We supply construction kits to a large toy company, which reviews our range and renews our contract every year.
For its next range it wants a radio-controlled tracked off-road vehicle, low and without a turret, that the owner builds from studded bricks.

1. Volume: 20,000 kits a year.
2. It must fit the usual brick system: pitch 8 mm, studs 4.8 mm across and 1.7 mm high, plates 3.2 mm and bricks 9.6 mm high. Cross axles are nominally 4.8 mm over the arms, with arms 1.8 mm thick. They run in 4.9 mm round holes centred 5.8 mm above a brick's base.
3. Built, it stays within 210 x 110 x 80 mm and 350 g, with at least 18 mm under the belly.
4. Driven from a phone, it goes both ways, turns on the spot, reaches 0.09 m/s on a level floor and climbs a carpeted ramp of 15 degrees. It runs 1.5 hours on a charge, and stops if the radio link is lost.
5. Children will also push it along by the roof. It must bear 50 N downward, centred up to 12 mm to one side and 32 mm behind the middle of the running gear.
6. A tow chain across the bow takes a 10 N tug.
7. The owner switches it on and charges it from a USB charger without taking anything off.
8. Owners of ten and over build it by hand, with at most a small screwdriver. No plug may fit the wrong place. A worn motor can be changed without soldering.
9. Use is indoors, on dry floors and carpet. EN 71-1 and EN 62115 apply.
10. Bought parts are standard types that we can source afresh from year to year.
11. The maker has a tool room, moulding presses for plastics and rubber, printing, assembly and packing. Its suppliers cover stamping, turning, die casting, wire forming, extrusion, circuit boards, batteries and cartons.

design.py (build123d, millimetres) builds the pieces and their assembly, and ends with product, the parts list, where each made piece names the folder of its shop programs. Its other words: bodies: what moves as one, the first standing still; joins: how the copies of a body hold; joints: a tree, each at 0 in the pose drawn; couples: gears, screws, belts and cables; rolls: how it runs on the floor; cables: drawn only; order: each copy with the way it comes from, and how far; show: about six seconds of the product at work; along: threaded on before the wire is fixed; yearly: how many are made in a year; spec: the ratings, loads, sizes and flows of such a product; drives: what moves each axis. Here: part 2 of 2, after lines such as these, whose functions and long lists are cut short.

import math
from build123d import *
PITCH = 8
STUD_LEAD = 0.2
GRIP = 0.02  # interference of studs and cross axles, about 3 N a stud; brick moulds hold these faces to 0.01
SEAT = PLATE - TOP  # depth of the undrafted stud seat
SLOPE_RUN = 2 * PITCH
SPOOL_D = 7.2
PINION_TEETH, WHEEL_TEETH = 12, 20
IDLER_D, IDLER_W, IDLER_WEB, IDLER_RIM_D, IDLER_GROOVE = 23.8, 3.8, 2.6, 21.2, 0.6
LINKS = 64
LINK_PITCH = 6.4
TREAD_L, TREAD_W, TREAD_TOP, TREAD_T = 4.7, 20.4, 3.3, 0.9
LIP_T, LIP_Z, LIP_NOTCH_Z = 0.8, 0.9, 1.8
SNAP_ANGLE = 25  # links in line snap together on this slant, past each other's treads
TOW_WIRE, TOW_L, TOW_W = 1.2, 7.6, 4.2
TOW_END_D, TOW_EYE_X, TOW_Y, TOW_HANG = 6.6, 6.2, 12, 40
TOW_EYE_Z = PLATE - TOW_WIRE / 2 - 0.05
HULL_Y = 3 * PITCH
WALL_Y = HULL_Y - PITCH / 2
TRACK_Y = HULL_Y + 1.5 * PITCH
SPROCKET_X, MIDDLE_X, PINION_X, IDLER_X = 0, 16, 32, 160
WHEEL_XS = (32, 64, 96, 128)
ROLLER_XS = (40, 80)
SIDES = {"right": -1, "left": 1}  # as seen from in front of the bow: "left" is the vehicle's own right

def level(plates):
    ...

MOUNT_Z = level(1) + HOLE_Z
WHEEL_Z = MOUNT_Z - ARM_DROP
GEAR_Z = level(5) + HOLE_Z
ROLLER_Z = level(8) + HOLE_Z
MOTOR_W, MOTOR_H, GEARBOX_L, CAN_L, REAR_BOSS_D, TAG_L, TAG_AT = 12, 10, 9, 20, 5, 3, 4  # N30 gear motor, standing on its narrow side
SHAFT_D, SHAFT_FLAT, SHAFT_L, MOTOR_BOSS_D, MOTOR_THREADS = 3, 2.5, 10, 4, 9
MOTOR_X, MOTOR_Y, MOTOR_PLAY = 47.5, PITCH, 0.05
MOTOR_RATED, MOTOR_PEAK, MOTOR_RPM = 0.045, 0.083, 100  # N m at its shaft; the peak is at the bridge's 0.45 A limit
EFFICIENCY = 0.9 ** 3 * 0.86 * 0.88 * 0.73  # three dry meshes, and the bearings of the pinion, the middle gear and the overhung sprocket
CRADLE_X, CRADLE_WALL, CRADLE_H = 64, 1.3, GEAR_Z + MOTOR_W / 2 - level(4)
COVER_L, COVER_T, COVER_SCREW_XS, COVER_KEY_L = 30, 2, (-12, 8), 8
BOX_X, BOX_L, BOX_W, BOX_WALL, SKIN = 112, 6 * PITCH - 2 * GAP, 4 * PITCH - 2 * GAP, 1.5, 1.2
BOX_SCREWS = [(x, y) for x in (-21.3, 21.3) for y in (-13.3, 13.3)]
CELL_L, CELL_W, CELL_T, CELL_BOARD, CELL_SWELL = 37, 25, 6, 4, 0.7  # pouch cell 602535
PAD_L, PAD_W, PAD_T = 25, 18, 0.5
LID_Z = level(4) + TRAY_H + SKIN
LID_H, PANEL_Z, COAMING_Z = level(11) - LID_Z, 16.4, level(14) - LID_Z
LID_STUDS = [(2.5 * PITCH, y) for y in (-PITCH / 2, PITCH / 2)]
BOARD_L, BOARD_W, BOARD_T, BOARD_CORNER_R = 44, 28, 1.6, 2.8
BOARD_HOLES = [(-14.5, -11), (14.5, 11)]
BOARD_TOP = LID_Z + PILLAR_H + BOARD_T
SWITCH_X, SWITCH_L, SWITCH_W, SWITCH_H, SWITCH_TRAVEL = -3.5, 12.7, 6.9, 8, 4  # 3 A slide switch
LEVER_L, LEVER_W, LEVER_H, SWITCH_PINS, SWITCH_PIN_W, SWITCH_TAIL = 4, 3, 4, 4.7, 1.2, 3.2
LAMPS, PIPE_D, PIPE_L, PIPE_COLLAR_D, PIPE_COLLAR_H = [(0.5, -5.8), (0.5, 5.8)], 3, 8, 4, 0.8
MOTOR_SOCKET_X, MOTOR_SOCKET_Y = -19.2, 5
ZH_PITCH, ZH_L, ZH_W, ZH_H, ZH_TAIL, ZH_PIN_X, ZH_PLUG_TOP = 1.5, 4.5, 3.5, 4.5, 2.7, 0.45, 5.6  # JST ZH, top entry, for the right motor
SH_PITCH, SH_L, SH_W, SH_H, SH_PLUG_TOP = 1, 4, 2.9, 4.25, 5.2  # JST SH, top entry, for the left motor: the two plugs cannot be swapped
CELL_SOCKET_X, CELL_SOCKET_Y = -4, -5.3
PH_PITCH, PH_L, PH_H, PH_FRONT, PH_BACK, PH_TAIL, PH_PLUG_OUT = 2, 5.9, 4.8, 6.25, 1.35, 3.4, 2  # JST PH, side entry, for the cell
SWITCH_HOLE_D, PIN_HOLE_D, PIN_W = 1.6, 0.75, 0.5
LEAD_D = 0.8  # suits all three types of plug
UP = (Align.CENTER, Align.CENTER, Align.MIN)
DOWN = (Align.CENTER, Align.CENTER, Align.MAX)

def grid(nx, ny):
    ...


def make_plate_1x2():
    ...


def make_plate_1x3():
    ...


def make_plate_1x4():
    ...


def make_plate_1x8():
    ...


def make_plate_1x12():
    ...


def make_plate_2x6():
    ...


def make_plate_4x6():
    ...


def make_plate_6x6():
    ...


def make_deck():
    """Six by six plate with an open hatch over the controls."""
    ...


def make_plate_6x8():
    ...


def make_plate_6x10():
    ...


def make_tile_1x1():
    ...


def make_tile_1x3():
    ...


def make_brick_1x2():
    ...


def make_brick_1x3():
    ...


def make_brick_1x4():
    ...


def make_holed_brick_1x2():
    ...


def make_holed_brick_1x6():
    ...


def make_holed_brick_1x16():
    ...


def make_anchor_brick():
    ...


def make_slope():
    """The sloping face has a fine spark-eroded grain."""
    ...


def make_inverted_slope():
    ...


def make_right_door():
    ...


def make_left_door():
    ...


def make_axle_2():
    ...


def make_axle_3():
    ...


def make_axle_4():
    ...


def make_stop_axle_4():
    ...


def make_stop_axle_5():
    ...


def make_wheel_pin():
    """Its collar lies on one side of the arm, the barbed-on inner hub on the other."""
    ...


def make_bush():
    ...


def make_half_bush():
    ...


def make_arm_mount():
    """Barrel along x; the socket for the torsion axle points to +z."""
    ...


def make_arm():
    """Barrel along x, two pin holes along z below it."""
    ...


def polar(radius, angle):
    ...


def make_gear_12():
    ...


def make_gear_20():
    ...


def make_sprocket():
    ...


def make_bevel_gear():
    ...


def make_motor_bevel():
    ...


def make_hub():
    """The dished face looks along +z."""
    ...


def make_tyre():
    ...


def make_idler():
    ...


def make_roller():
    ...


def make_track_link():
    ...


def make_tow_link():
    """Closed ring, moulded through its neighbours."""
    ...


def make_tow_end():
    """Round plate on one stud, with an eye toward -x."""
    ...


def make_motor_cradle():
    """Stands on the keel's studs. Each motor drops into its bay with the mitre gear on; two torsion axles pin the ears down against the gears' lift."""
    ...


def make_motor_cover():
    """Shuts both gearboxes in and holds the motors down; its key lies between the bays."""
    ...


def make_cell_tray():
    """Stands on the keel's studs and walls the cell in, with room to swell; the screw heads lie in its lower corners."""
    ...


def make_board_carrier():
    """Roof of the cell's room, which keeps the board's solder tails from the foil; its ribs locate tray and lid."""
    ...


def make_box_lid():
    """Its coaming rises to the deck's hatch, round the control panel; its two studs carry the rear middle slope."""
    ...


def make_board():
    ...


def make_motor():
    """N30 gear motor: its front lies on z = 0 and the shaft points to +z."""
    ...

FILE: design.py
def make_motor_shaft():
    with BuildPart() as shaft:
        with Locations((0, 0, -4.5)):
            Cylinder(SHAFT_D / 2, SHAFT_L + 4.5, align=UP)
        with Locations((0, SHAFT_FLAT, 1)):
            Box(SHAFT_D, SHAFT_D, SHAFT_L, align=UP, mode=Mode.SUBTRACT)
        with BuildSketch(Plane.XY.offset(-4.5)):
            Circle(3.3)
            with PolarLocations(3.5, 22):
                Rectangle(0.9, 0.5)  # teeth of the last gear
        extrude(amount=2.8)
    return shaft.part


def make_cell():
    """Pouch cell; its protection board and leads are at -x."""
    with BuildPart() as cell:
        with Locations((CELL_BOARD / 2, 0)):
            Box(CELL_L - CELL_BOARD, CELL_W, CELL_T, align=UP)
        fillet(cell.edges().filter_by(Axis.X), 0.3 * CELL_T)
        with Locations(((CELL_BOARD - CELL_L) / 2, 0, CELL_T / 2)):
            Box(CELL_BOARD, CELL_W - 1.5, 0.8 * CELL_T)
    return cell.part


def make_cell_pad():
    with BuildPart() as pad:
        Box(PAD_L, PAD_W, PAD_T, align=UP)
    return pad.part


def plug_section(across, along, play):
    """Nose of a plug, with its key toward +x."""
    with BuildSketch() as section:
        Rectangle(across + play, along + play)
        with Locations((across / 2 + 0.3, 0)):
            Rectangle(0.8 + play, 1.2 + play)
    return section.sketch


def motor_socket(length, width, height):
    """Stands on the board's top, z = 0."""
    with BuildPart() as socket:
        Box(width, length, height, align=UP)
        with BuildSketch(Plane.XY.offset(1)):
            add(plug_section(width - 1, length - 1, 0))
        extrude(amount=height, mode=Mode.SUBTRACT)
    return socket.part


def make_right_motor_socket():
    with BuildPart() as socket:
        add(motor_socket(ZH_L, ZH_W, ZH_H))
        with Locations(*[(ZH_PIN_X, pole * ZH_PITCH / 2) for pole in (-1, 1)]):
            Cylinder(PIN_W / 2, ZH_TAIL, align=DOWN)
    return socket.part


def make_left_motor_socket():
    """Its feet are soldered to the board's surface."""
    with BuildPart() as socket:
        add(motor_socket(SH_L, SH_W, SH_H))
        with Locations(*[(SH_W / 2, pole * SH_PITCH / 2) for pole in (-1, 1)]):
            Box(1, 0.3, 0.2, align=UP)
    return socket.part


def motor_plug(length, width, height, top):
    with BuildPart() as plug:
        with BuildSketch(Plane.XY.offset(1)):
            add(plug_section(width - 1, length - 1, GRIP))
        extrude(amount=height - 1)
        with Locations((0, 0, height)):
            Box(width - 0.1, length, top - height, align=UP)
    return plug.part


def make_right_motor_plug():
    return motor_plug(ZH_L, ZH_W, ZH_H, ZH_PLUG_TOP)


def make_left_motor_plug():
    return motor_plug(SH_L, SH_W, SH_H, SH_PLUG_TOP)


PH_MOUTH = Plane((-PH_FRONT, 0, -PH_H / 2), x_dir=(0, 0, -1), z_dir=(1, 0, 0))


def make_cell_socket():
    """Hangs under the board, z = 0, by its pins; its mouth looks along -x."""
    with BuildPart() as socket:
        with Locations(((PH_BACK - PH_FRONT) / 2, 0)):
            Box(PH_FRONT + PH_BACK, PH_L, PH_H, align=DOWN)
        with BuildSketch(PH_MOUTH):
            add(plug_section(PH_H - 1.2, PH_L - 1.2, 0))
        extrude(amount=PH_FRONT - 1.75, mode=Mode.SUBTRACT)
        with GridLocations(0, PH_PITCH, 1, 2):
            Cylinder(PIN_W / 2, PH_TAIL, align=UP)
    return socket.part


def make_cell_plug():
    with BuildPart() as plug:
        with BuildSketch(PH_MOUTH):
            add(plug_section(PH_H - 1.2, PH_L - 1.2, GRIP))
        extrude(amount=PH_FRONT - 1.75)
        with BuildSketch(PH_MOUTH):
            Rectangle(PH_H - 0.3, PH_L - 0.1)
        extrude(amount=-PH_PLUG_OUT)
    return plug.part


def make_switch():
    """Stands on the board's top, z = 0."""
    with BuildPart() as switch:
        Box(SWITCH_L - 0.4, SWITCH_W - 0.4, SWITCH_H, align=UP)
        with Locations((0, 0, SWITCH_H)):
            Box(SWITCH_L, SWITCH_W, SWITCH_H - 0.8, align=DOWN)  # steel frame
            Box(LEVER_L + SWITCH_TRAVEL + 0.2, LEVER_W + 0.2, 2, mode=Mode.SUBTRACT)
        with GridLocations(SWITCH_PINS, 0, 3, 1):
            Box(SWITCH_PIN_W, 0.4, SWITCH_TAIL, align=DOWN)
    return switch.part


def make_switch_lever():
    with BuildPart() as lever:
        with Locations((-SWITCH_TRAVEL / 2, 0, SWITCH_H + LEVER_H)):
            Box(LEVER_L, LEVER_W, LEVER_H + 0.95, align=DOWN)
    return lever.part


def make_light_pipe():
    """Goes into the panel from inside, and ends flush with it at z = 0; its collar keeps it in the box."""
    with BuildPart() as pipe:
        Cylinder(PIPE_D / 2, PIPE_L, align=DOWN)
        chamfer(pipe.edges().filter_by(GeomType.CIRCLE), STUD_LEAD)
        with Locations((0, 0, -SKIN)):
            Cylinder(PIPE_COLLAR_D / 2, PIPE_COLLAR_H, align=DOWN)
    return pipe.part


def pan_screw(d, length, head_d, head_h, point):
    with BuildPart() as screw:
        Cylinder(head_d / 2, head_h, align=UP)
        fillet(screw.edges().sort_by(Axis.Z)[-1], head_h / 2)
        Cylinder(d / 2, length - point, align=DOWN)
        with Locations((0, 0, point - length)):
            Cone(max(d / 2 - point, 0.2), d / 2, point, align=DOWN)
        with Locations((0, 0, head_h)):
            Box(head_d / 2, 0.4, head_h, mode=Mode.SUBTRACT)
            Box(0.4, head_d / 2, head_h, mode=Mode.SUBTRACT)
    return screw.part


def make_short_screw():
    return pan_screw(2.2, 6.5, 4.2, 1.8, 1.7)


def make_box_screw():
    return pan_screw(2.2, 16, 4.2, 1.8, 1.7)


# ---------------------------------------------------------------- where everything stands

# Studs along x, studs across, plates high
SIZES = {"Plate 1x2": (2, 1, 1), "Plate 1x3": (3, 1, 1), "Plate 1x4": (4, 1, 1), "Plate 1x8": (8, 1, 1), "Plate 1x12": (12, 1, 1),
         "Plate 2x6": (2, 6, 1), "Plate 4x6": (4, 6, 1), "Plate 6x6": (6, 6, 1), "Plate 6x8": (8, 6, 1), "Plate 6x10": (10, 6, 1),
         "Tile 1x1": (1, 1, 1), "Tile 1x3": (3, 1, 1), "Brick 1x2": (2, 1, 3), "Brick 1x3": (3, 1, 3), "Brick 1x4": (4, 1, 3),
         "Holed brick 1x2": (2, 1, 3), "Holed brick 1x6": (6, 1, 3), "Holed brick 1x16": (16, 1, 3), "Anchor brick": (2, 1, 3),
         "Slope": (3, 2, 3), "Inverted slope": (3, 2, 3), "Right door": (1, 1, 6), "Left door": (1, 1, 6), "Tow end": (1, 1, 1),
         "Deck": (6, 6, 1), "Motor cradle": (6, 4, 1), "Cell tray": (6, 4, 1)}
WALLS, MIDDLE, THIRDS, HALVES = (-WALL_Y, WALL_Y), (0,), (-2 * PITCH, 0, 2 * PITCH), (-PITCH / 2, PITCH / 2)
QUARTERS = (-1.5 * PITCH, 1.5 * PITCH)
NOSE_X, TAIL_X, DOOR_X = SPROCKET_X - PITCH, IDLER_X + PITCH, 108
BOW_X, SLOPE_MIDDLE = NOSE_X + PITCH / 2, 1.5 * PITCH
MOUNT_XS = [x - PITCH for x in WHEEL_XS]
DECK = 14  # level of the top plate

# The hull, course by course: level, piece, x of each middle, y of each middle, turn
COURSES = [
    (0, "Plate 6x10", [48], MIDDLE, 0), (0, "Plate 6x8", [120], MIDDLE, 0),
    (1, "Holed brick 1x16", [80], WALLS, 0), (1, "Inverted slope", [NOSE_X + SLOPE_MIDDLE], THIRDS, 0), (1, "Inverted slope", [TAIL_X - SLOPE_MIDDLE], THIRDS, 180),
    (1, "Anchor brick", MOUNT_XS, HALVES, 0), (1, "Brick 1x2", [x + 2 * PITCH for x in MOUNT_XS], HALVES[1:], 0),  # the keel
    (4, "Plate 2x6", [0], MIDDLE, 0), (4, "Plate 1x4", [24], WALLS, 0), (4, "Plate 1x12", [88], WALLS, 0), (4, "Plate 4x6", [152], MIDDLE, 0),
    (4, "Plate 1x3", [MIDDLE_X + PITCH / 2], HALVES, 0), (4, "Motor cradle", [CRADLE_X], MIDDLE, 0), (4, "Cell tray", [BOX_X], MIDDLE, 0),
    (5, "Holed brick 1x6", [MIDDLE_X], WALLS, 0), (5, "Brick 1x2", [48], WALLS, 0), (5, "Brick 1x4", [72], WALLS, 0),
    (5, "Plate 1x8", [120], WALLS, 0), (5, "Holed brick 1x2", [IDLER_X], WALLS, 0),
    (5, "Plate 1x4", [BOW_X], MIDDLE, 90), (5, "Brick 1x2", [TAIL_X - PITCH / 2], MIDDLE, 90),
    (5, "Holed brick 1x2", [MIDDLE_X], HALVES, 0), (5, "Holed brick 1x2", [IDLER_X], QUARTERS, 0),  # inner bearings; the front pair also carries the lower middle slope
    (5, "Brick 1x2", [28, 148], MIDDLE, 90),  # props under the middle slopes
    (6, "Plate 1x2", [BOW_X], MIDDLE, 90), (6, "Tow end", [BOW_X], (-TOW_Y, TOW_Y), 0),
    (6, "Plate 1x2", [96], WALLS, 0), (6, "Plate 1x3", [140], WALLS, 0), (6, "Right door", [DOOR_X], WALLS[:1], 0), (6, "Left door", [DOOR_X], WALLS[1:], 0),
    (7, "Plate 1x4", [BOW_X], MIDDLE, 90), (7, "Plate 1x2", [96], WALLS, 0), (7, "Plate 1x3", [140], WALLS, 0),
    (8, "Slope", [NOSE_X + SLOPE_MIDDLE], THIRDS, 0), (8, "Slope", [TAIL_X - SLOPE_MIDDLE], THIRDS, 180), (8, "Holed brick 1x2", ROLLER_XS, WALLS, 0),
    (8, "Brick 1x2", [24, 96, 136], WALLS, 0), (8, "Brick 1x3", [60], WALLS, 0),
    (8, "Brick 1x2", [28], MIDDLE, 90),  # prop under the upper middle slope
    (11, "Slope", [NOSE_X + SLOPE_MIDDLE + SLOPE_RUN], THIRDS, 0), (11, "Slope", [TAIL_X - SLOPE_MIDDLE - SLOPE_RUN], THIRDS, 180), (11, "Plate 1x3", [44, 68, 92], WALLS, 0),
    (12, "Plate 1x12", [80], WALLS, 0),
    (13, "Plate 2x6", [40], MIDDLE, 0), (13, "Plate 6x6", [72], MIDDLE, 0), (13, "Tile 1x1", [100], WALLS, 0), (13, "Tile 1x3", [116], WALLS, 0),
    (DECK, "Deck", [BOX_X], MIDDLE, 0),  # it stays on for switching and charging
]


def pitch_line(rise):
    """Arcs and straights that the track's rods follow, clockwise from the sprocket; rise is their radius over the rollers."""
    on_tyre = WHEEL_Z - TREAD_TOP + 0.15
    wheels = [((SPROCKET_X, GEAR_Z), LINK_PITCH / 2 / math.sin(2 * math.pi / WHEEL_TEETH)), *[((x, ROLLER_Z), rise) for x in ROLLER_XS],
              ((IDLER_X, GEAR_Z), math.hypot(math.sqrt((IDLER_D / 2) ** 2 - (TREAD_L / 2 - LIP_T) ** 2) - LIP_Z, LINK_PITCH / 2)),
              *[((x, TREAD_TOP + on_tyre), on_tyre) for x in (WHEEL_XS[-1], WHEEL_XS[0])]]
    angle, parts = math.pi * (1 - 1 / WHEEL_TEETH), []  # the first rod lies in a tooth gap
    for (a, r), (b, next_r) in zip(wheels * 2, (wheels * 3)[1:]):
        leave = math.atan2(b[1] - a[1], b[0] - a[0]) + math.acos((r - next_r) / math.dist(a, b))
        p, q = Vector(a) + Vector(polar(r, leave)), Vector(b) + Vector(polar(next_r, leave))
        parts += [(r * ((angle - leave) % math.tau), a, r, angle), ((q - p).length, (p.X, p.Y), 0, leave - math.pi / 2)]
        angle = leave
    return parts


def along(parts, run):
    for length, (x, z), radius, angle in parts:
        if run <= length:
            dx, dz = polar(radius, angle - run / radius) if radius else polar(run, angle)
            return x + dx, z + dz
        run -= length


def rods(rise):
    parts, run = pitch_line(rise), 0
    points = [along(parts, 0)]
    for _ in range(LINKS):
        run += LINK_PITCH
        for _ in range(6):
            run += LINK_PITCH - math.dist(points[-1], along(parts, run))
        points.append(along(parts, run))
    return points


def track():
    """Middle and heading of each link; the track lies just so high over the rollers that it closes."""
    low, high = 3, 9
    for _ in range(30):
        points = rods((low + high) / 2)
        low, high = ((low + high) / 2, high) if points[-1][1] > points[0][1] else (low, (low + high) / 2)
    return [((a[0] + b[0]) / 2, (a[1] + b[1]) / 2, math.degrees(math.atan2(b[1] - a[1], b[0] - a[0]))) for a, b in zip(points, points[1:])]


def tow_chain():
    """Five links hanging between the two eyes; every second one lies flat against the hull."""
    x, straight, play = BOW_X - TOW_EYE_X, TOW_L - TOW_W, (TOW_W - 3 * TOW_WIRE) / 2 - 0.02
    top = Vector(x, TOW_Y - (TOW_W - TOW_WIRE) / 2 - play, level(6) + TOW_EYE_Z)
    first = Vector(0, *polar(straight, math.radians(TOW_HANG)))
    span = TOW_L - TOW_WIRE + 2 * play
    second = Vector(0, *polar(span, math.acos((top.Y - first.Y - straight / 2) / span)))
    half = [(top - first / 2, first, True), (top - first - second / 2, second, False)]
    links = half + [(top - first - second - Vector(0, straight / 2, 0), Vector(0, 1, 0), True)]
    links += [(Vector(p.X, -p.Y, p.Z), Vector(0, -way.Y, way.Z), flat) for p, way, flat in half[::-1]]
    return [Plane(p, x_dir=way, z_dir=(1, 0, 0) if flat else way.cross(Vector(1, 0, 0))).location for p, way, flat in links]


PLACES, BODIES, JOINS, JOINTS, ORDER = {}, {"hull": []}, [], [], []


def place(piece, location, body="hull"):
    """Adds a copy of a piece to a body, and gives its name."""
    PLACES.setdefault(piece, []).append(location)
    BODIES.setdefault(body, []).append(f"{piece}-{len(PLACES[piece])}")
    return BODIES[body][-1]


def across(x, y, z, way, turn=0):
    """A piece's z axis laid along way * y."""
    return Location((x, y, z), (-90 * way, 0, 0)) * Rot(0, 0, turn)


def put(copies, way, travel=40):
    return {"put": [copies] if isinstance(copies, str) else list(copies), "from": list(way), "travel": travel}


def hinge(name, at, axis=(0, 1, 0)):
    JOINTS.append({"name": name, "type": "hinge", "on": "hull", "moves": name, "at": list(at), "axis": list(axis)})
    return name


def pressed(shaft, *hubs):
    JOINS.extend([shaft, hub, "press"] for hub in hubs)


ABOVE = (0, 0, 1)
LID = place("Box lid", Location((BOX_X, 0, LID_Z)))
BRICKS, STUDS = {}, {(11, BOX_X + x, y): LID for x, y in LID_STUDS}  # copy by (level, x, y); copy that offers a stud at (level, x, y)
for course, piece, xs, ys, turn in COURSES:
    nx, ny, high = SIZES[piece]
    for x, y in [(x, y) for x in xs for y in ys]:
        copy = BRICKS[course, x, y] = place(piece, Location((x, y, level(course)), (0, 0, turn)))
        for u, v in grid(nx, ny):
            du, dv = {0: (u, v), 90: (-v, u), 180: (-u, -v)}[turn]
            under = STUDS.get((course, x + du, y + dv))
            if under and (piece != "Inverted slope" or u == PITCH) and [under, copy, "press"] not in JOINS:
                pressed(under, copy)
            if piece not in ("Tile 1x1", "Tile 1x3", "Motor cradle", "Cell tray") and (piece != "Slope" or u == PITCH):
                STUDS[course + high, x + du, y + dv] = copy

CRADLE, TRAY = BRICKS[4, CRADLE_X, 0], BRICKS[4, BOX_X, 0]
DRIVES, COUPLES, ROLLING, CABLES = [], [], [], []
CARRIED = {}  # the diameter on which the track turns each idler and return roller
MOTOR_STEPS, GROUPS, GEARING, RUNNING_GEAR, TRACK_STEPS = [], {}, [], [], []
TRACK, TRAVEL = track(), WHEEL_TEETH // 2 * LINK_PITCH  # mm a turn of the sprocket

for name, side in SIDES.items():
    out, inward, wall = (0, side, 0), (0, -side, 0), side * WALL_Y
    inner, centre, outer = (side * (TRACK_Y + step * PITCH) for step in (-1, 0, 1))
    inside = side * (HULL_Y - PITCH)

    # Motor and mitre gears
    rotor = hinge(f"{name} motor", (MOTOR_X, side * MOTOR_Y, GEAR_Z), (1, 0, 0))
    front = Plane((MOTOR_X, side * MOTOR_Y, GEAR_Z), x_dir=(0, 1, 0), z_dir=(-1, 0, 0)).location
    apex = Plane((PINION_X, side * MOTOR_Y, GEAR_Z), x_dir=(0, -1, 0), z_dir=(1, 0, 0)).location
    motor, shaft = place("Motor", front * Rot(0, 0, 90)), place("Motor shaft", front * Rot(0, 0, -180 / PINION_TEETH), rotor)
    motor_bevel = place("Motor bevel", apex * Rot(0, 0, 180 / PINION_TEETH), rotor)
    pressed(shaft, motor_bevel)
    MOTOR_STEPS += [{"group": rotor, "steps": [put([motor, shaft], ABOVE), put(motor_bevel, (-1, 0, 0), 15)]}, put("@" + rotor, ABOVE)]

    # Gear train: 12 teeth drive 20, which drive 12 on the sprocket axle. The pinion's bearing lies between its two gears and the middle axle has two;
    # the sprocket axle has only the wall's, as the tow chain's anchor stands in line with it
    first, second, third = (hinge(f"{name} {what}", (x, wall, GEAR_Z)) for what, x in (("pinion", PINION_X), ("middle gear", MIDDLE_X), ("sprocket", SPROCKET_X)))
    drive_axle = place("Axle 3", across(PINION_X, side * MOTOR_Y, GEAR_Z, side), first)
    bevel = place("Bevel gear", across(PINION_X, side * MOTOR_Y, GEAR_Z, side), first)
    pinion = place("Gear 12", across(PINION_X, inner, GEAR_Z, side), first)
    middle_axle = place("Middle axle", across(MIDDLE_X, 0, GEAR_Z, side, -side * 180 / WHEEL_TEETH), second)
    middle = place("Gear 20", across(MIDDLE_X, inner, GEAR_Z, side, -side * 180 / WHEEL_TEETH), second)
    sprocket_axle = place("Stop axle 4", across(SPROCKET_X, inside, GEAR_Z, side), third)
    driven, sprocket, guide = (place(piece, across(SPROCKET_X, y, GEAR_Z, side), third) for piece, y in (("Gear 12", inner), ("Sprocket", centre), ("Gear 20", outer)))
    pressed(drive_axle, bevel, pinion)
    pressed(middle_axle, middle)
    pressed(sprocket_axle, driven, sprocket, guide)
    GROUPS[BRICKS[5, MIDDLE_X, side * PITCH / 2]] = [put(middle_axle, inward), put(BRICKS[5, MIDDLE_X, wall], out), put(sprocket_axle, inward)]
    GEARING += [{"put": [bevel], "path": [[-5, 0, 0], [0, -3 * side, 0], [0, 0, 30]]}, *[put(c, out) for c in (drive_axle, pinion, middle, driven, sprocket, guide)]]
    COUPLES += [{"follows": second, "drive": third, "ratio": -PINION_TEETH / WHEEL_TEETH, "between": [middle, driven]},
                {"follows": first, "drive": second, "ratio": -WHEEL_TEETH / PINION_TEETH, "between": [pinion, middle]},
                {"follows": rotor, "drive": first, "ratio": -side, "between": [motor_bevel, bevel]}]
    DRIVES.append({"joint": third, "by": [motor, shaft], "rated": round(MOTOR_RATED * EFFICIENCY, 3), "peak": round(MOTOR_PEAK * EFFICIENCY, 3), "speed": MOTOR_RPM * 6})

    # Idler: two pulleys, with the chain body of the track between them; two bearings keep the axle square, and so the track taut
    idler = hinge(f"{name} idler", (IDLER_X, wall, GEAR_Z))
    idler_axle = place("Stop axle 5", across(IDLER_X, inside - side * PITCH, GEAR_Z, side), idler)
    stack = [place(piece, across(IDLER_X, centre + side * step * PITCH, GEAR_Z, side), idler) for piece, step in (("Half bush", -1.25), ("Idler", -0.75), ("Bush", 0), ("Idler", 0.75))]
    pressed(idler_axle, *stack)
    GROUPS[BRICKS[5, IDLER_X, side * QUARTERS[1]]] = [put(idler_axle, inward, 50), put(BRICKS[5, IDLER_X, wall], out)]
    RUNNING_GEAR += [put(c, out) for c in stack]
    CARRIED[idler] = IDLER_D

    # Return rollers
    for number, x in enumerate(ROLLER_XS, 1):
        roller = hinge(f"{name} roller {number}", (x, wall, ROLLER_Z))
        axle = place("Stop axle 5", across(x, outer + side * PITCH / 2, ROLLER_Z, -side), roller)
        row = [place(piece, across(x, y, ROLLER_Z, side), roller) for piece, y in (("Roller", outer), ("Bush", centre), ("Roller", inner))]
        keeper = place("Half bush", across(x, inside - side * PITCH / 4, ROLLER_Z, side), roller)
        pressed(axle, *row, keeper)
        CARRIED[roller] = SPOOL_D
        GROUPS[BRICKS[8, x, wall]] = [{"group": roller, "steps": [put(axle, out), *[put(c, inward) for c in row]]}, put("@" + roller, out), put(keeper, inward)]

    for number, (x, mount_x) in enumerate(zip(WHEEL_XS, MOUNT_XS), 1):
        wheel = hinge(f"{name} wheel {number}", (x, centre, WHEEL_Z))
        torsion = place("Axle 4", across(mount_x, 0, MOUNT_Z, side))
        mount = place("Arm mount", across(mount_x, centre, MOUNT_Z, -side))
        key = place("Axle 2", Location((mount_x - PITCH / 2, centre, MOUNT_Z), (0, 90, 0)))
        arm = place("Arm", across(x, centre, MOUNT_Z, -1))
        pin = place("Wheel pin", across(x, centre, WHEEL_Z, -side), wheel)
        hubs, tyres = ([place(piece, across(x, y, WHEEL_Z, way), wheel) for y, way in ((outer, side), (inner, -side))] for piece in ("Hub", "Tyre"))
        pressed(torsion, BRICKS[1, mount_x, side * PITCH / 2], mount)
        pressed(key, mount, arm)
        JOINS.append([pin, arm, "snap"])  # the barbs only spring through the arm; the collar and the outer hub keep the pin in it
        JOINS += [[pin, hub, "snap"] for hub in hubs]
        JOINS += [[hub, tyre, "press"] for hub, tyre in zip(hubs, tyres)]
        steps = [put(arm, ABOVE), put(pin, inward), put(hubs[1], inward), put(tyres[1], inward), put(key, (-1, 0, 0)), put(mount, (-1, 0, 0))]
        RUNNING_GEAR += [put(torsion, out), {"group": wheel, "steps": steps}, put("@" + wheel, out), put(hubs[0], out), put(tyres[0], out)]
        ROLLING.append([wheel, tyres[0]])

    # Track: each link's jaws snap over the rod of the one before. The sprocket takes a rod in every second tooth gap, and lays the track down for the road wheels.
    links = [place("Track link", Location((x, centre, z), (0, -heading, 0))) for x, z, heading in TRACK]
    JOINS += [[a, b, "snap"] for a, b in zip(links, links[1:] + links[:1])]
    steps = [put(link, (math.sin(math.radians(SNAP_ANGLE - heading)), 0, math.cos(math.radians(SNAP_ANGLE - heading))), 6) for link, (_, _, heading) in zip(links, TRACK)]
    TRACK_STEPS += [{"group": f"{name} track", "steps": steps[LINKS // 3:] + steps[:LINKS // 3]}, {"put": [f"@{name} track"], "in_place": "wound"}]

TOW = [BRICKS[6, BOW_X, TOW_Y], *[place("Tow link", at) for at in tow_chain()], BRICKS[6, BOW_X, -TOW_Y]]
JOINS += [[a, b, "linked"] for a, b in zip(TOW, TOW[1:])]

COVER_Z = level(4) + CRADLE_H
COVER = place("Motor cover", Location((CRADLE_X, 0, COVER_Z)))
MOTOR_STEPS += [put(COVER, ABOVE), put([place("Short screw", Location((CRADLE_X + x, 0, COVER_Z + COVER_T))) for x in COVER_SCREW_XS], ABOVE)]


def in_box(piece, x, y, z, body="hull"):
    return place(piece, Location((BOX_X + x, y, z)), body)


# The control box is shut at the factory, and opens only with a screwdriver; the builder plugs in nothing but the motors
PAD, CELL = in_box("Cell pad", CELL_BOARD / 2, 0, level(5)), in_box("Cell", 0, 0, level(5) + PAD_T)
CARRIER, BOARD = in_box("Board carrier", 0, 0, LID_Z), in_box("Board", 0, 0, BOARD_TOP - BOARD_T)
SWITCH, LEVER = in_box("Switch", SWITCH_X, 0, BOARD_TOP), in_box("Switch lever", SWITCH_X, 0, BOARD_TOP, "main switch")
CELL_SOCKET, CELL_PLUG = (in_box(piece, CELL_SOCKET_X, CELL_SOCKET_Y, BOARD_TOP - BOARD_T) for piece in ("Cell socket", "Cell plug"))
SOCKETS, PLUGS = ([in_box(f"{name} motor {piece}".capitalize(), MOTOR_SOCKET_X, side * MOTOR_SOCKET_Y, BOARD_TOP) for name, side in SIDES.items()] for piece in ("socket", "plug"))
PIPES = [in_box("Light pipe", x, y, LID_Z + PANEL_Z) for x, y in LAMPS]
BOARD_SCREWS = [in_box("Short screw", x, y, BOARD_TOP) for x, y in BOARD_HOLES]
SCREWS = [place("Box screw", Location((BOX_X + x, y, level(4) + SEAT), (180, 0, 0))) for x, y in BOX_SCREWS]
JOINTS.append({"name": "main switch", "type": "slide", "on": "hull", "moves": "main switch", "at": [BOX_X + SWITCH_X, 0, BOARD_TOP + SWITCH_H], "axis": [1, 0, 0], "range": [0, SWITCH_TRAVEL]})
JOINS += [[PAD, TRAY, "glue"], [CELL, PAD, "glue"], *[[part, BOARD, "solder"] for part in (SWITCH, CELL_SOCKET, *SOCKETS)]]
JOINS += [[a, b, "press"] for a, b in (*zip(PLUGS, SOCKETS), (CELL_PLUG, CELL_SOCKET), *[(pipe, LID) for pipe in PIPES])]
BELOW = (0, 0, -1)
BOX_STEPS = [put(PAD, ABOVE), put(CELL, ABOVE), put(CARRIER, ABOVE),
             {"group": "board", "steps": [put(BOARD, ABOVE), put([SWITCH, LEVER], ABOVE), put(SOCKETS, ABOVE), put(CELL_SOCKET, BELOW), {"put": [CELL_PLUG], "path": [[-6, 0, 0], [0, 0, -20]]}]},
             put("@board", ABOVE), put(BOARD_SCREWS, ABOVE), {"group": "lid", "steps": [put(LID, ABOVE), put(PIPES, BELOW)]}, put("@lid", ABOVE), put(SCREWS, BELOW)]
TOW_STEPS = [{"group": "tow chain", "steps": [put([TOW[0], TOW[-1]], ABOVE), *[{"put": [link], "in_place": "poured"} for link in TOW[1:-1]]]}, put("@tow chain", ABOVE, 60)]

SUB_ASSEMBLIES = {CRADLE: MOTOR_STEPS, TRAY: BOX_STEPS, **GROUPS}
FITTED = {TOW[0], TOW[-1], *[copy for steps in GROUPS.values() for step in steps for copy in step.get("put", [])]}
BEFORE_COURSE = {6: GEARING, 7: TOW_STEPS, 8: [put(PLUGS, ABOVE)]}
for (course, x, y), copy in BRICKS.items():
    ORDER += BEFORE_COURSE.pop(course, [])
    if copy in SUB_ASSEMBLIES:
        ORDER += [{"group": f"{copy} fitted", "steps": [put(copy, ABOVE), *SUB_ASSEMBLIES[copy]]}, put(f"@{copy} fitted", ABOVE, 60)]
    elif copy not in FITTED:
        ORDER.append(put(copy, ABOVE, 60))
ORDER += RUNNING_GEAR + TRACK_STEPS


def lead(colour, *points):
    return {"d": LEAD_D, "finish": f"{colour} rubber", "through": [["hull", list(at), list(way)] for at, way in points]}


FORE, AFT, BEND_R = (-1, 0, 0), (1, 0, 0), 3
for pole, colour in ((1, "red"), (-1, "black")):
    # From the cell up through the carrier, and along under the board into its plug
    end_x, cell_z, plug_z = BOX_X - CELL_L / 2, level(5) + PAD_T + CELL_T / 2, BOARD_TOP - BOARD_T - PH_H / 2
    CABLES.append(lead(colour, ((end_x, pole * 1.5, cell_z), FORE), ((end_x - BEND_R, pole * 1.5, LID_Z - SKIN / 2), ABOVE), ((end_x + 1, pole * 1.3 - 1.5, plug_z), (0.8, -0.6, 0)),
                       ((BOX_X + CELL_SOCKET_X - PH_FRONT - PH_PLUG_OUT, CELL_SOCKET_Y + pole * PH_PITCH / 2, plug_z), AFT)))
    # From each motor's tags up the front of the box, and down into its plug
    for side, pin_pitch, plug_top in ((SIDES["right"], ZH_PITCH, ZH_PLUG_TOP), (SIDES["left"], SH_PITCH, SH_PLUG_TOP)):
        plug_x, plug_y, top = BOX_X + MOTOR_SOCKET_X, side * MOTOR_SOCKET_Y + pole * pin_pitch / 2, BOARD_TOP + plug_top
        CABLES.append(lead(colour, ((MOTOR_X + GEARBOX_L + CAN_L + TAG_L, side * MOTOR_Y, GEAR_Z + pole * TAG_AT), AFT), ((BOX_X - BOX_L / 2 - 2.5 - pole * 0.7, plug_y, BOARD_TOP + 1), ABOVE),
                           ((plug_x - BEND_R, plug_y, top + BEND_R), AFT), ((plug_x, plug_y, top), BELOW)))


def copies(piece, solid):
    return [location * solid for location in PLACES[piece]]


if __name__ == "__main__":
    assembly = Compound(children=[
        *copies("Plate 1x2", make_plate_1x2()),  # Plate 1x2
        *copies("Plate 1x3", make_plate_1x3()),  # Plate 1x3
        *copies("Plate 1x4", make_plate_1x4()),  # Plate 1x4
        *copies("Plate 1x8", make_plate_1x8()),  # Plate 1x8
        *copies("Plate 1x12", make_plate_1x12()),  # Plate 1x12
        *copies("Plate 2x6", make_plate_2x6()),  # Plate 2x6
        *copies("Plate 4x6", make_plate_4x6()),  # Plate 4x6
        *copies("Plate 6x6", make_plate_6x6()),  # Plate 6x6
        *copies("Deck", make_deck()),  # Deck
        *copies("Plate 6x8", make_plate_6x8()),  # Plate 6x8
        *copies("Plate 6x10", make_plate_6x10()),  # Plate 6x10
        *copies("Tile 1x1", make_tile_1x1()),  # Tile 1x1
        *copies("Tile 1x3", make_tile_1x3()),  # Tile 1x3
        *copies("Brick 1x2", make_brick_1x2()),  # Brick 1x2
        *copies("Brick 1x3", make_brick_1x3()),  # Brick 1x3
        *copies("Brick 1x4", make_brick_1x4()),  # Brick 1x4

        *copies("Holed brick 1x2", make_holed_brick_1x2()),  # Holed brick 1x2
        *copies("Holed brick 1x6", make_holed_brick_1x6()),  # Holed brick 1x6
        *copies("Holed brick 1x16", make_holed_brick_1x16()),  # Holed brick 1x16
        *copies("Anchor brick", make_anchor_brick()),  # Anchor brick
        *copies("Slope", make_slope()),  # Slope
        *copies("Inverted slope", make_inverted_slope()),  # Inverted slope
        *copies("Right door", make_right_door()),  # Right door
        *copies("Left door", make_left_door()),  # Left door
        *copies("Axle 2", make_axle_2()),  # Axle 2
        *copies("Axle 3", make_axle_3()),  # Axle 3
        *copies("Axle 4", make_axle_4()),  # Axle 4
        *copies("Stop axle 4", make_stop_axle_4()),  # Stop axle 4
        *copies("Stop axle 5", make_stop_axle_5()),  # Stop axle 5
        *copies("Middle axle", make_stop_axle_4()),  # Middle axle
        *copies("Wheel pin", make_wheel_pin()),  # Wheel pin
        *copies("Bush", make_bush()),  # Bush
        *copies("Half bush", make_half_bush()),  # Half bush
        *copies("Arm mount", make_arm_mount()),  # Arm mount
        *copies("Arm", make_arm()),  # Arm
        *copies("Gear 12", make_gear_12()),  # Gear 12
        *copies("Gear 20", make_gear_20()),  # Gear 20
        *copies("Sprocket", make_sprocket()),  # Sprocket
        *copies("Bevel gear", make_bevel_gear()),  # Bevel gear
        *copies("Motor bevel", make_motor_bevel()),  # Motor bevel
        *copies("Hub", make_hub()),  # Hub
        *copies("Tyre", make_tyre()),  # Tyre
        *copies("Idler", make_idler()),  # Idler
        *copies("Roller", make_roller()),  # Roller
        *copies("Track link", make_track_link()),  # Track link
        *copies("Tow link", make_tow_link()),  # Tow link
        *copies("Tow end", make_tow_end()),  # Tow end
        *copies("Motor cradle", make_motor_cradle()),  # Motor cradle
        *copies("Motor cover", make_motor_cover()),  # Motor cover
        *copies("Cell tray", make_cell_tray()),  # Cell tray
        *copies("Board carrier", make_board_carrier()),  # Board carrier
        *copies("Box lid", make_box_lid()),  # Box lid
        *copies("Board", make_board()),  # Board
        *copies("Motor", make_motor()),  # Motor
        *copies("Motor shaft", make_motor_shaft()),  # Motor shaft
        *copies("Cell", make_cell()),  # Cell
        *copies("Cell pad", make_cell_pad()),  # Cell pad
        *copies("Cell socket", make_cell_socket()),  # Cell socket
        *copies("Cell plug", make_cell_plug()),  # Cell plug
        *copies("Right motor socket", make_right_motor_socket()),  # Right motor socket
        *copies("Right motor plug", make_right_motor_plug()),  # Right motor plug
        *copies("Left motor socket", make_left_motor_socket()),  # Left motor socket
        *copies("Left motor plug", make_left_motor_plug()),  # Left motor plug
        *copies("Switch", make_switch()),  # Switch
        *copies("Switch lever", make_switch_lever()),  # Switch lever
        *copies("Light pipe", make_light_pipe()),  # Light pipe
        *copies("Short screw", make_short_screw()),  # Short screw
        *copies("Box screw", make_box_screw()),  # Box screw
    ])

BLACK, LIGHT_GREY, DARK_GREY, TAN = "#141414 plastic", "#a0a5a9 plastic", "#6c6e70 plastic", "#d9c494 plastic"
ACETAL = "acetal (POM)"
MOULDED = {**{piece: ("ABS", BLACK) for piece in SIZES}, "Tow end": (ACETAL, DARK_GREY), "Tow link": (ACETAL, DARK_GREY), "Track link": (ACETAL, BLACK),
           "Axle 2": (ACETAL, "#b01e1e plastic"), "Axle 3": (ACETAL, "#6b3a26 plastic"), "Axle 4": (ACETAL, BLACK), "Stop axle 4": (ACETAL, DARK_GREY), "Stop axle 5": (ACETAL, DARK_GREY),
           "Motor cover": ("ABS", BLACK), "Board carrier": ("ABS", BLACK), "Box lid": ("ABS", BLACK), "Wheel pin": (ACETAL, TAN), "Bush": ("PA6", BLACK), "Half bush": ("PA6", BLACK), "Arm": ("PA6", DARK_GREY), "Arm mount": ("PA6", DARK_GREY),
           "Gear 12": (ACETAL, BLACK), "Gear 20": ("PA6", BLACK), "Sprocket": ("PA6", "#0f5a96 plastic"), "Bevel gear": ("PA6", TAN), "Motor bevel": (ACETAL, TAN),
           "Hub": ("ABS", LIGHT_GREY), "Tyre": ("TPE", "black rubber"), "Idler": ("ABS", BLACK), "Roller": ("ABS", BLACK)}
GEAR_MOTOR = "micro metal gear motor N30, 3 V, 100 rpm, 0.045 N m, 1 A stalled"
SLIDE_SWITCH = "slide switch SPDT, 12.7 x 6.9, 4 mm travel, lever 4, 3 A"

product = {
    "name": "Tracked off-road vehicle, brick model",
    "yearly": 20000,
    "pieces": {
        **{piece: {"folder": piece.lower().replace(" ", "_"), "material": material, "finish": finish} for piece, (material, finish) in MOULDED.items()},
        "Middle axle": {"folder": "stop_axle_4", "material": ACETAL, "finish": TAN},
        "Board": {"folder": "board", "material": "FR4", "finish": "green"},
        "Motor": {"bought": GEAR_MOTOR, "material": "steel", "finish": "zinc steel", "grams": 10.5},
        "Motor shaft": {"bought": GEAR_MOTOR, "material": "steel", "finish": "steel", "grams": 1.5},
        "Cell": {"bought": "lithium pouch cell 602535, 3.7 V, 0.5 Ah, with protection board", "material": "cell in aluminium foil", "finish": "aluminium", "grams": 10},
        "Cell pad": {"bought": "removable double-sided foam tape, 25 x 18 x 0.5", "material": "foam", "finish": "white foam", "grams": 0.05},
        "Cell socket": {"bought": "JST PH socket S2B-PH-K, 2 pins, 2 A", "material": "PA6", "finish": "white plastic", "grams": 0.2},
        "Cell plug": {"bought": "JST PH plug PHR-2, 2 pins, 2 A", "material": "PA6", "finish": "white plastic", "grams": 0.1},
        "Right motor socket": {"bought": "JST ZH socket B2B-ZR, 2 pins, 1 A", "material": "PA6", "finish": "white plastic", "grams": 0.1},
        "Right motor plug": {"bought": "JST ZH plug ZHR-2, 2 pins, 1 A", "material": "PA6", "finish": "white plastic", "grams": 0.05},
        "Left motor socket": {"bought": "JST SH socket BM02B-SRSS-TB, 2 pins, 1 A", "material": "PA6", "finish": "white plastic", "grams": 0.05},
        "Left motor plug": {"bought": "JST SH plug SHR-02V-S, 2 pins, 1 A", "material": "PA6", "finish": "white plastic", "grams": 0.03},
        "Switch": {"bought": SLIDE_SWITCH, "material": "zinc steel", "finish": "zinc steel", "grams": 1.54},
        "Switch lever": {"bought": SLIDE_SWITCH, "material": "pom", "finish": "black plastic", "grams": 0.3},
        "Light pipe": {"bought": "rear-mounted press-fit light pipe, 3 x 8", "material": "PC", "finish": "clear", "grams": 0.07},
        "Short screw": {"bought": "TAPPING 2.2x6.5"},
        "Box screw": {"bought": "TAPPING 2.2x16"},
    },
    "bodies": BODIES,
    "joins": JOINS,
    "joints": JOINTS,
    "couples": COUPLES,
    "drives": DRIVES,
    "rolls": {"along": [1, 0, 0], "wheels": ROLLING},  # the road wheels roll on the treads that lie on the floor
    # Cell rail, 3.7 V, 0.3 A running and 0.75 A for seconds: cell, red and black lead, PH socket J1 inside the box, 1 A fuse F1, 3 A main switch SW1, dual H-bridge U1.
    # Right motor, on the vehicle's own left: bridge B, ZH socket J2, two leads. Left motor, on its own right: bridge A, SH socket J3, two leads. Each bridge pulses its motor to 3 V and limits it to 0.45 A; both outputs low brake it.
    # Pushed by hand, the motors feed the switched rail: D3 clamps it at 12 V, and all that hangs on it bears 16 V or more.
    # Logic rail, 3.0 V, 20 mA: regulator U2 feeds the green lamp D2 and the Bluetooth module U3, which puts the bridge to sleep when the link is lost.
    # Charging rail, 5 V, 0.2 A: USB socket J4, charger U4, red lamp D1. SW1, in the deck's hatch, is the stop: it cuts bridge and logic. No encoders, brakes or sensors.
    "cables": CABLES,
    "order": ORDER,
    "show": [{"move": {"main switch": SWITCH_TRAVEL}, "seconds": 0.4}, {"light": True, "seconds": 0.2},
             *[{"move": {**{f"{name} sprocket": turn for name in SIDES}, "roll": turn / 360 * TRAVEL, **{joint: round(turn * TRAVEL / math.pi / d) for joint, d in CARRIED.items()}}, "seconds": seconds}
               for turn, seconds in ((-720, 2), (540, 3), (0, 1.5))]],
    "spec": {"grams": 265, "size": [187, 96, 70.7], "volts": 3.7, "watts": 1.2, "run_hours": 1.5,
             "loads": [{"on": BRICKS[DECK, BOX_X, 0], "newtons": 50, "way": [0, 0, -1], "at": [BOX_X, QUARTERS[0], level(DECK + 1)]},  # a hand that pushes it along
                       *[{"joint": drive["joint"], "newton_metres": drive["peak"]} for drive in DRIVES]]},  # blocked tracks
}
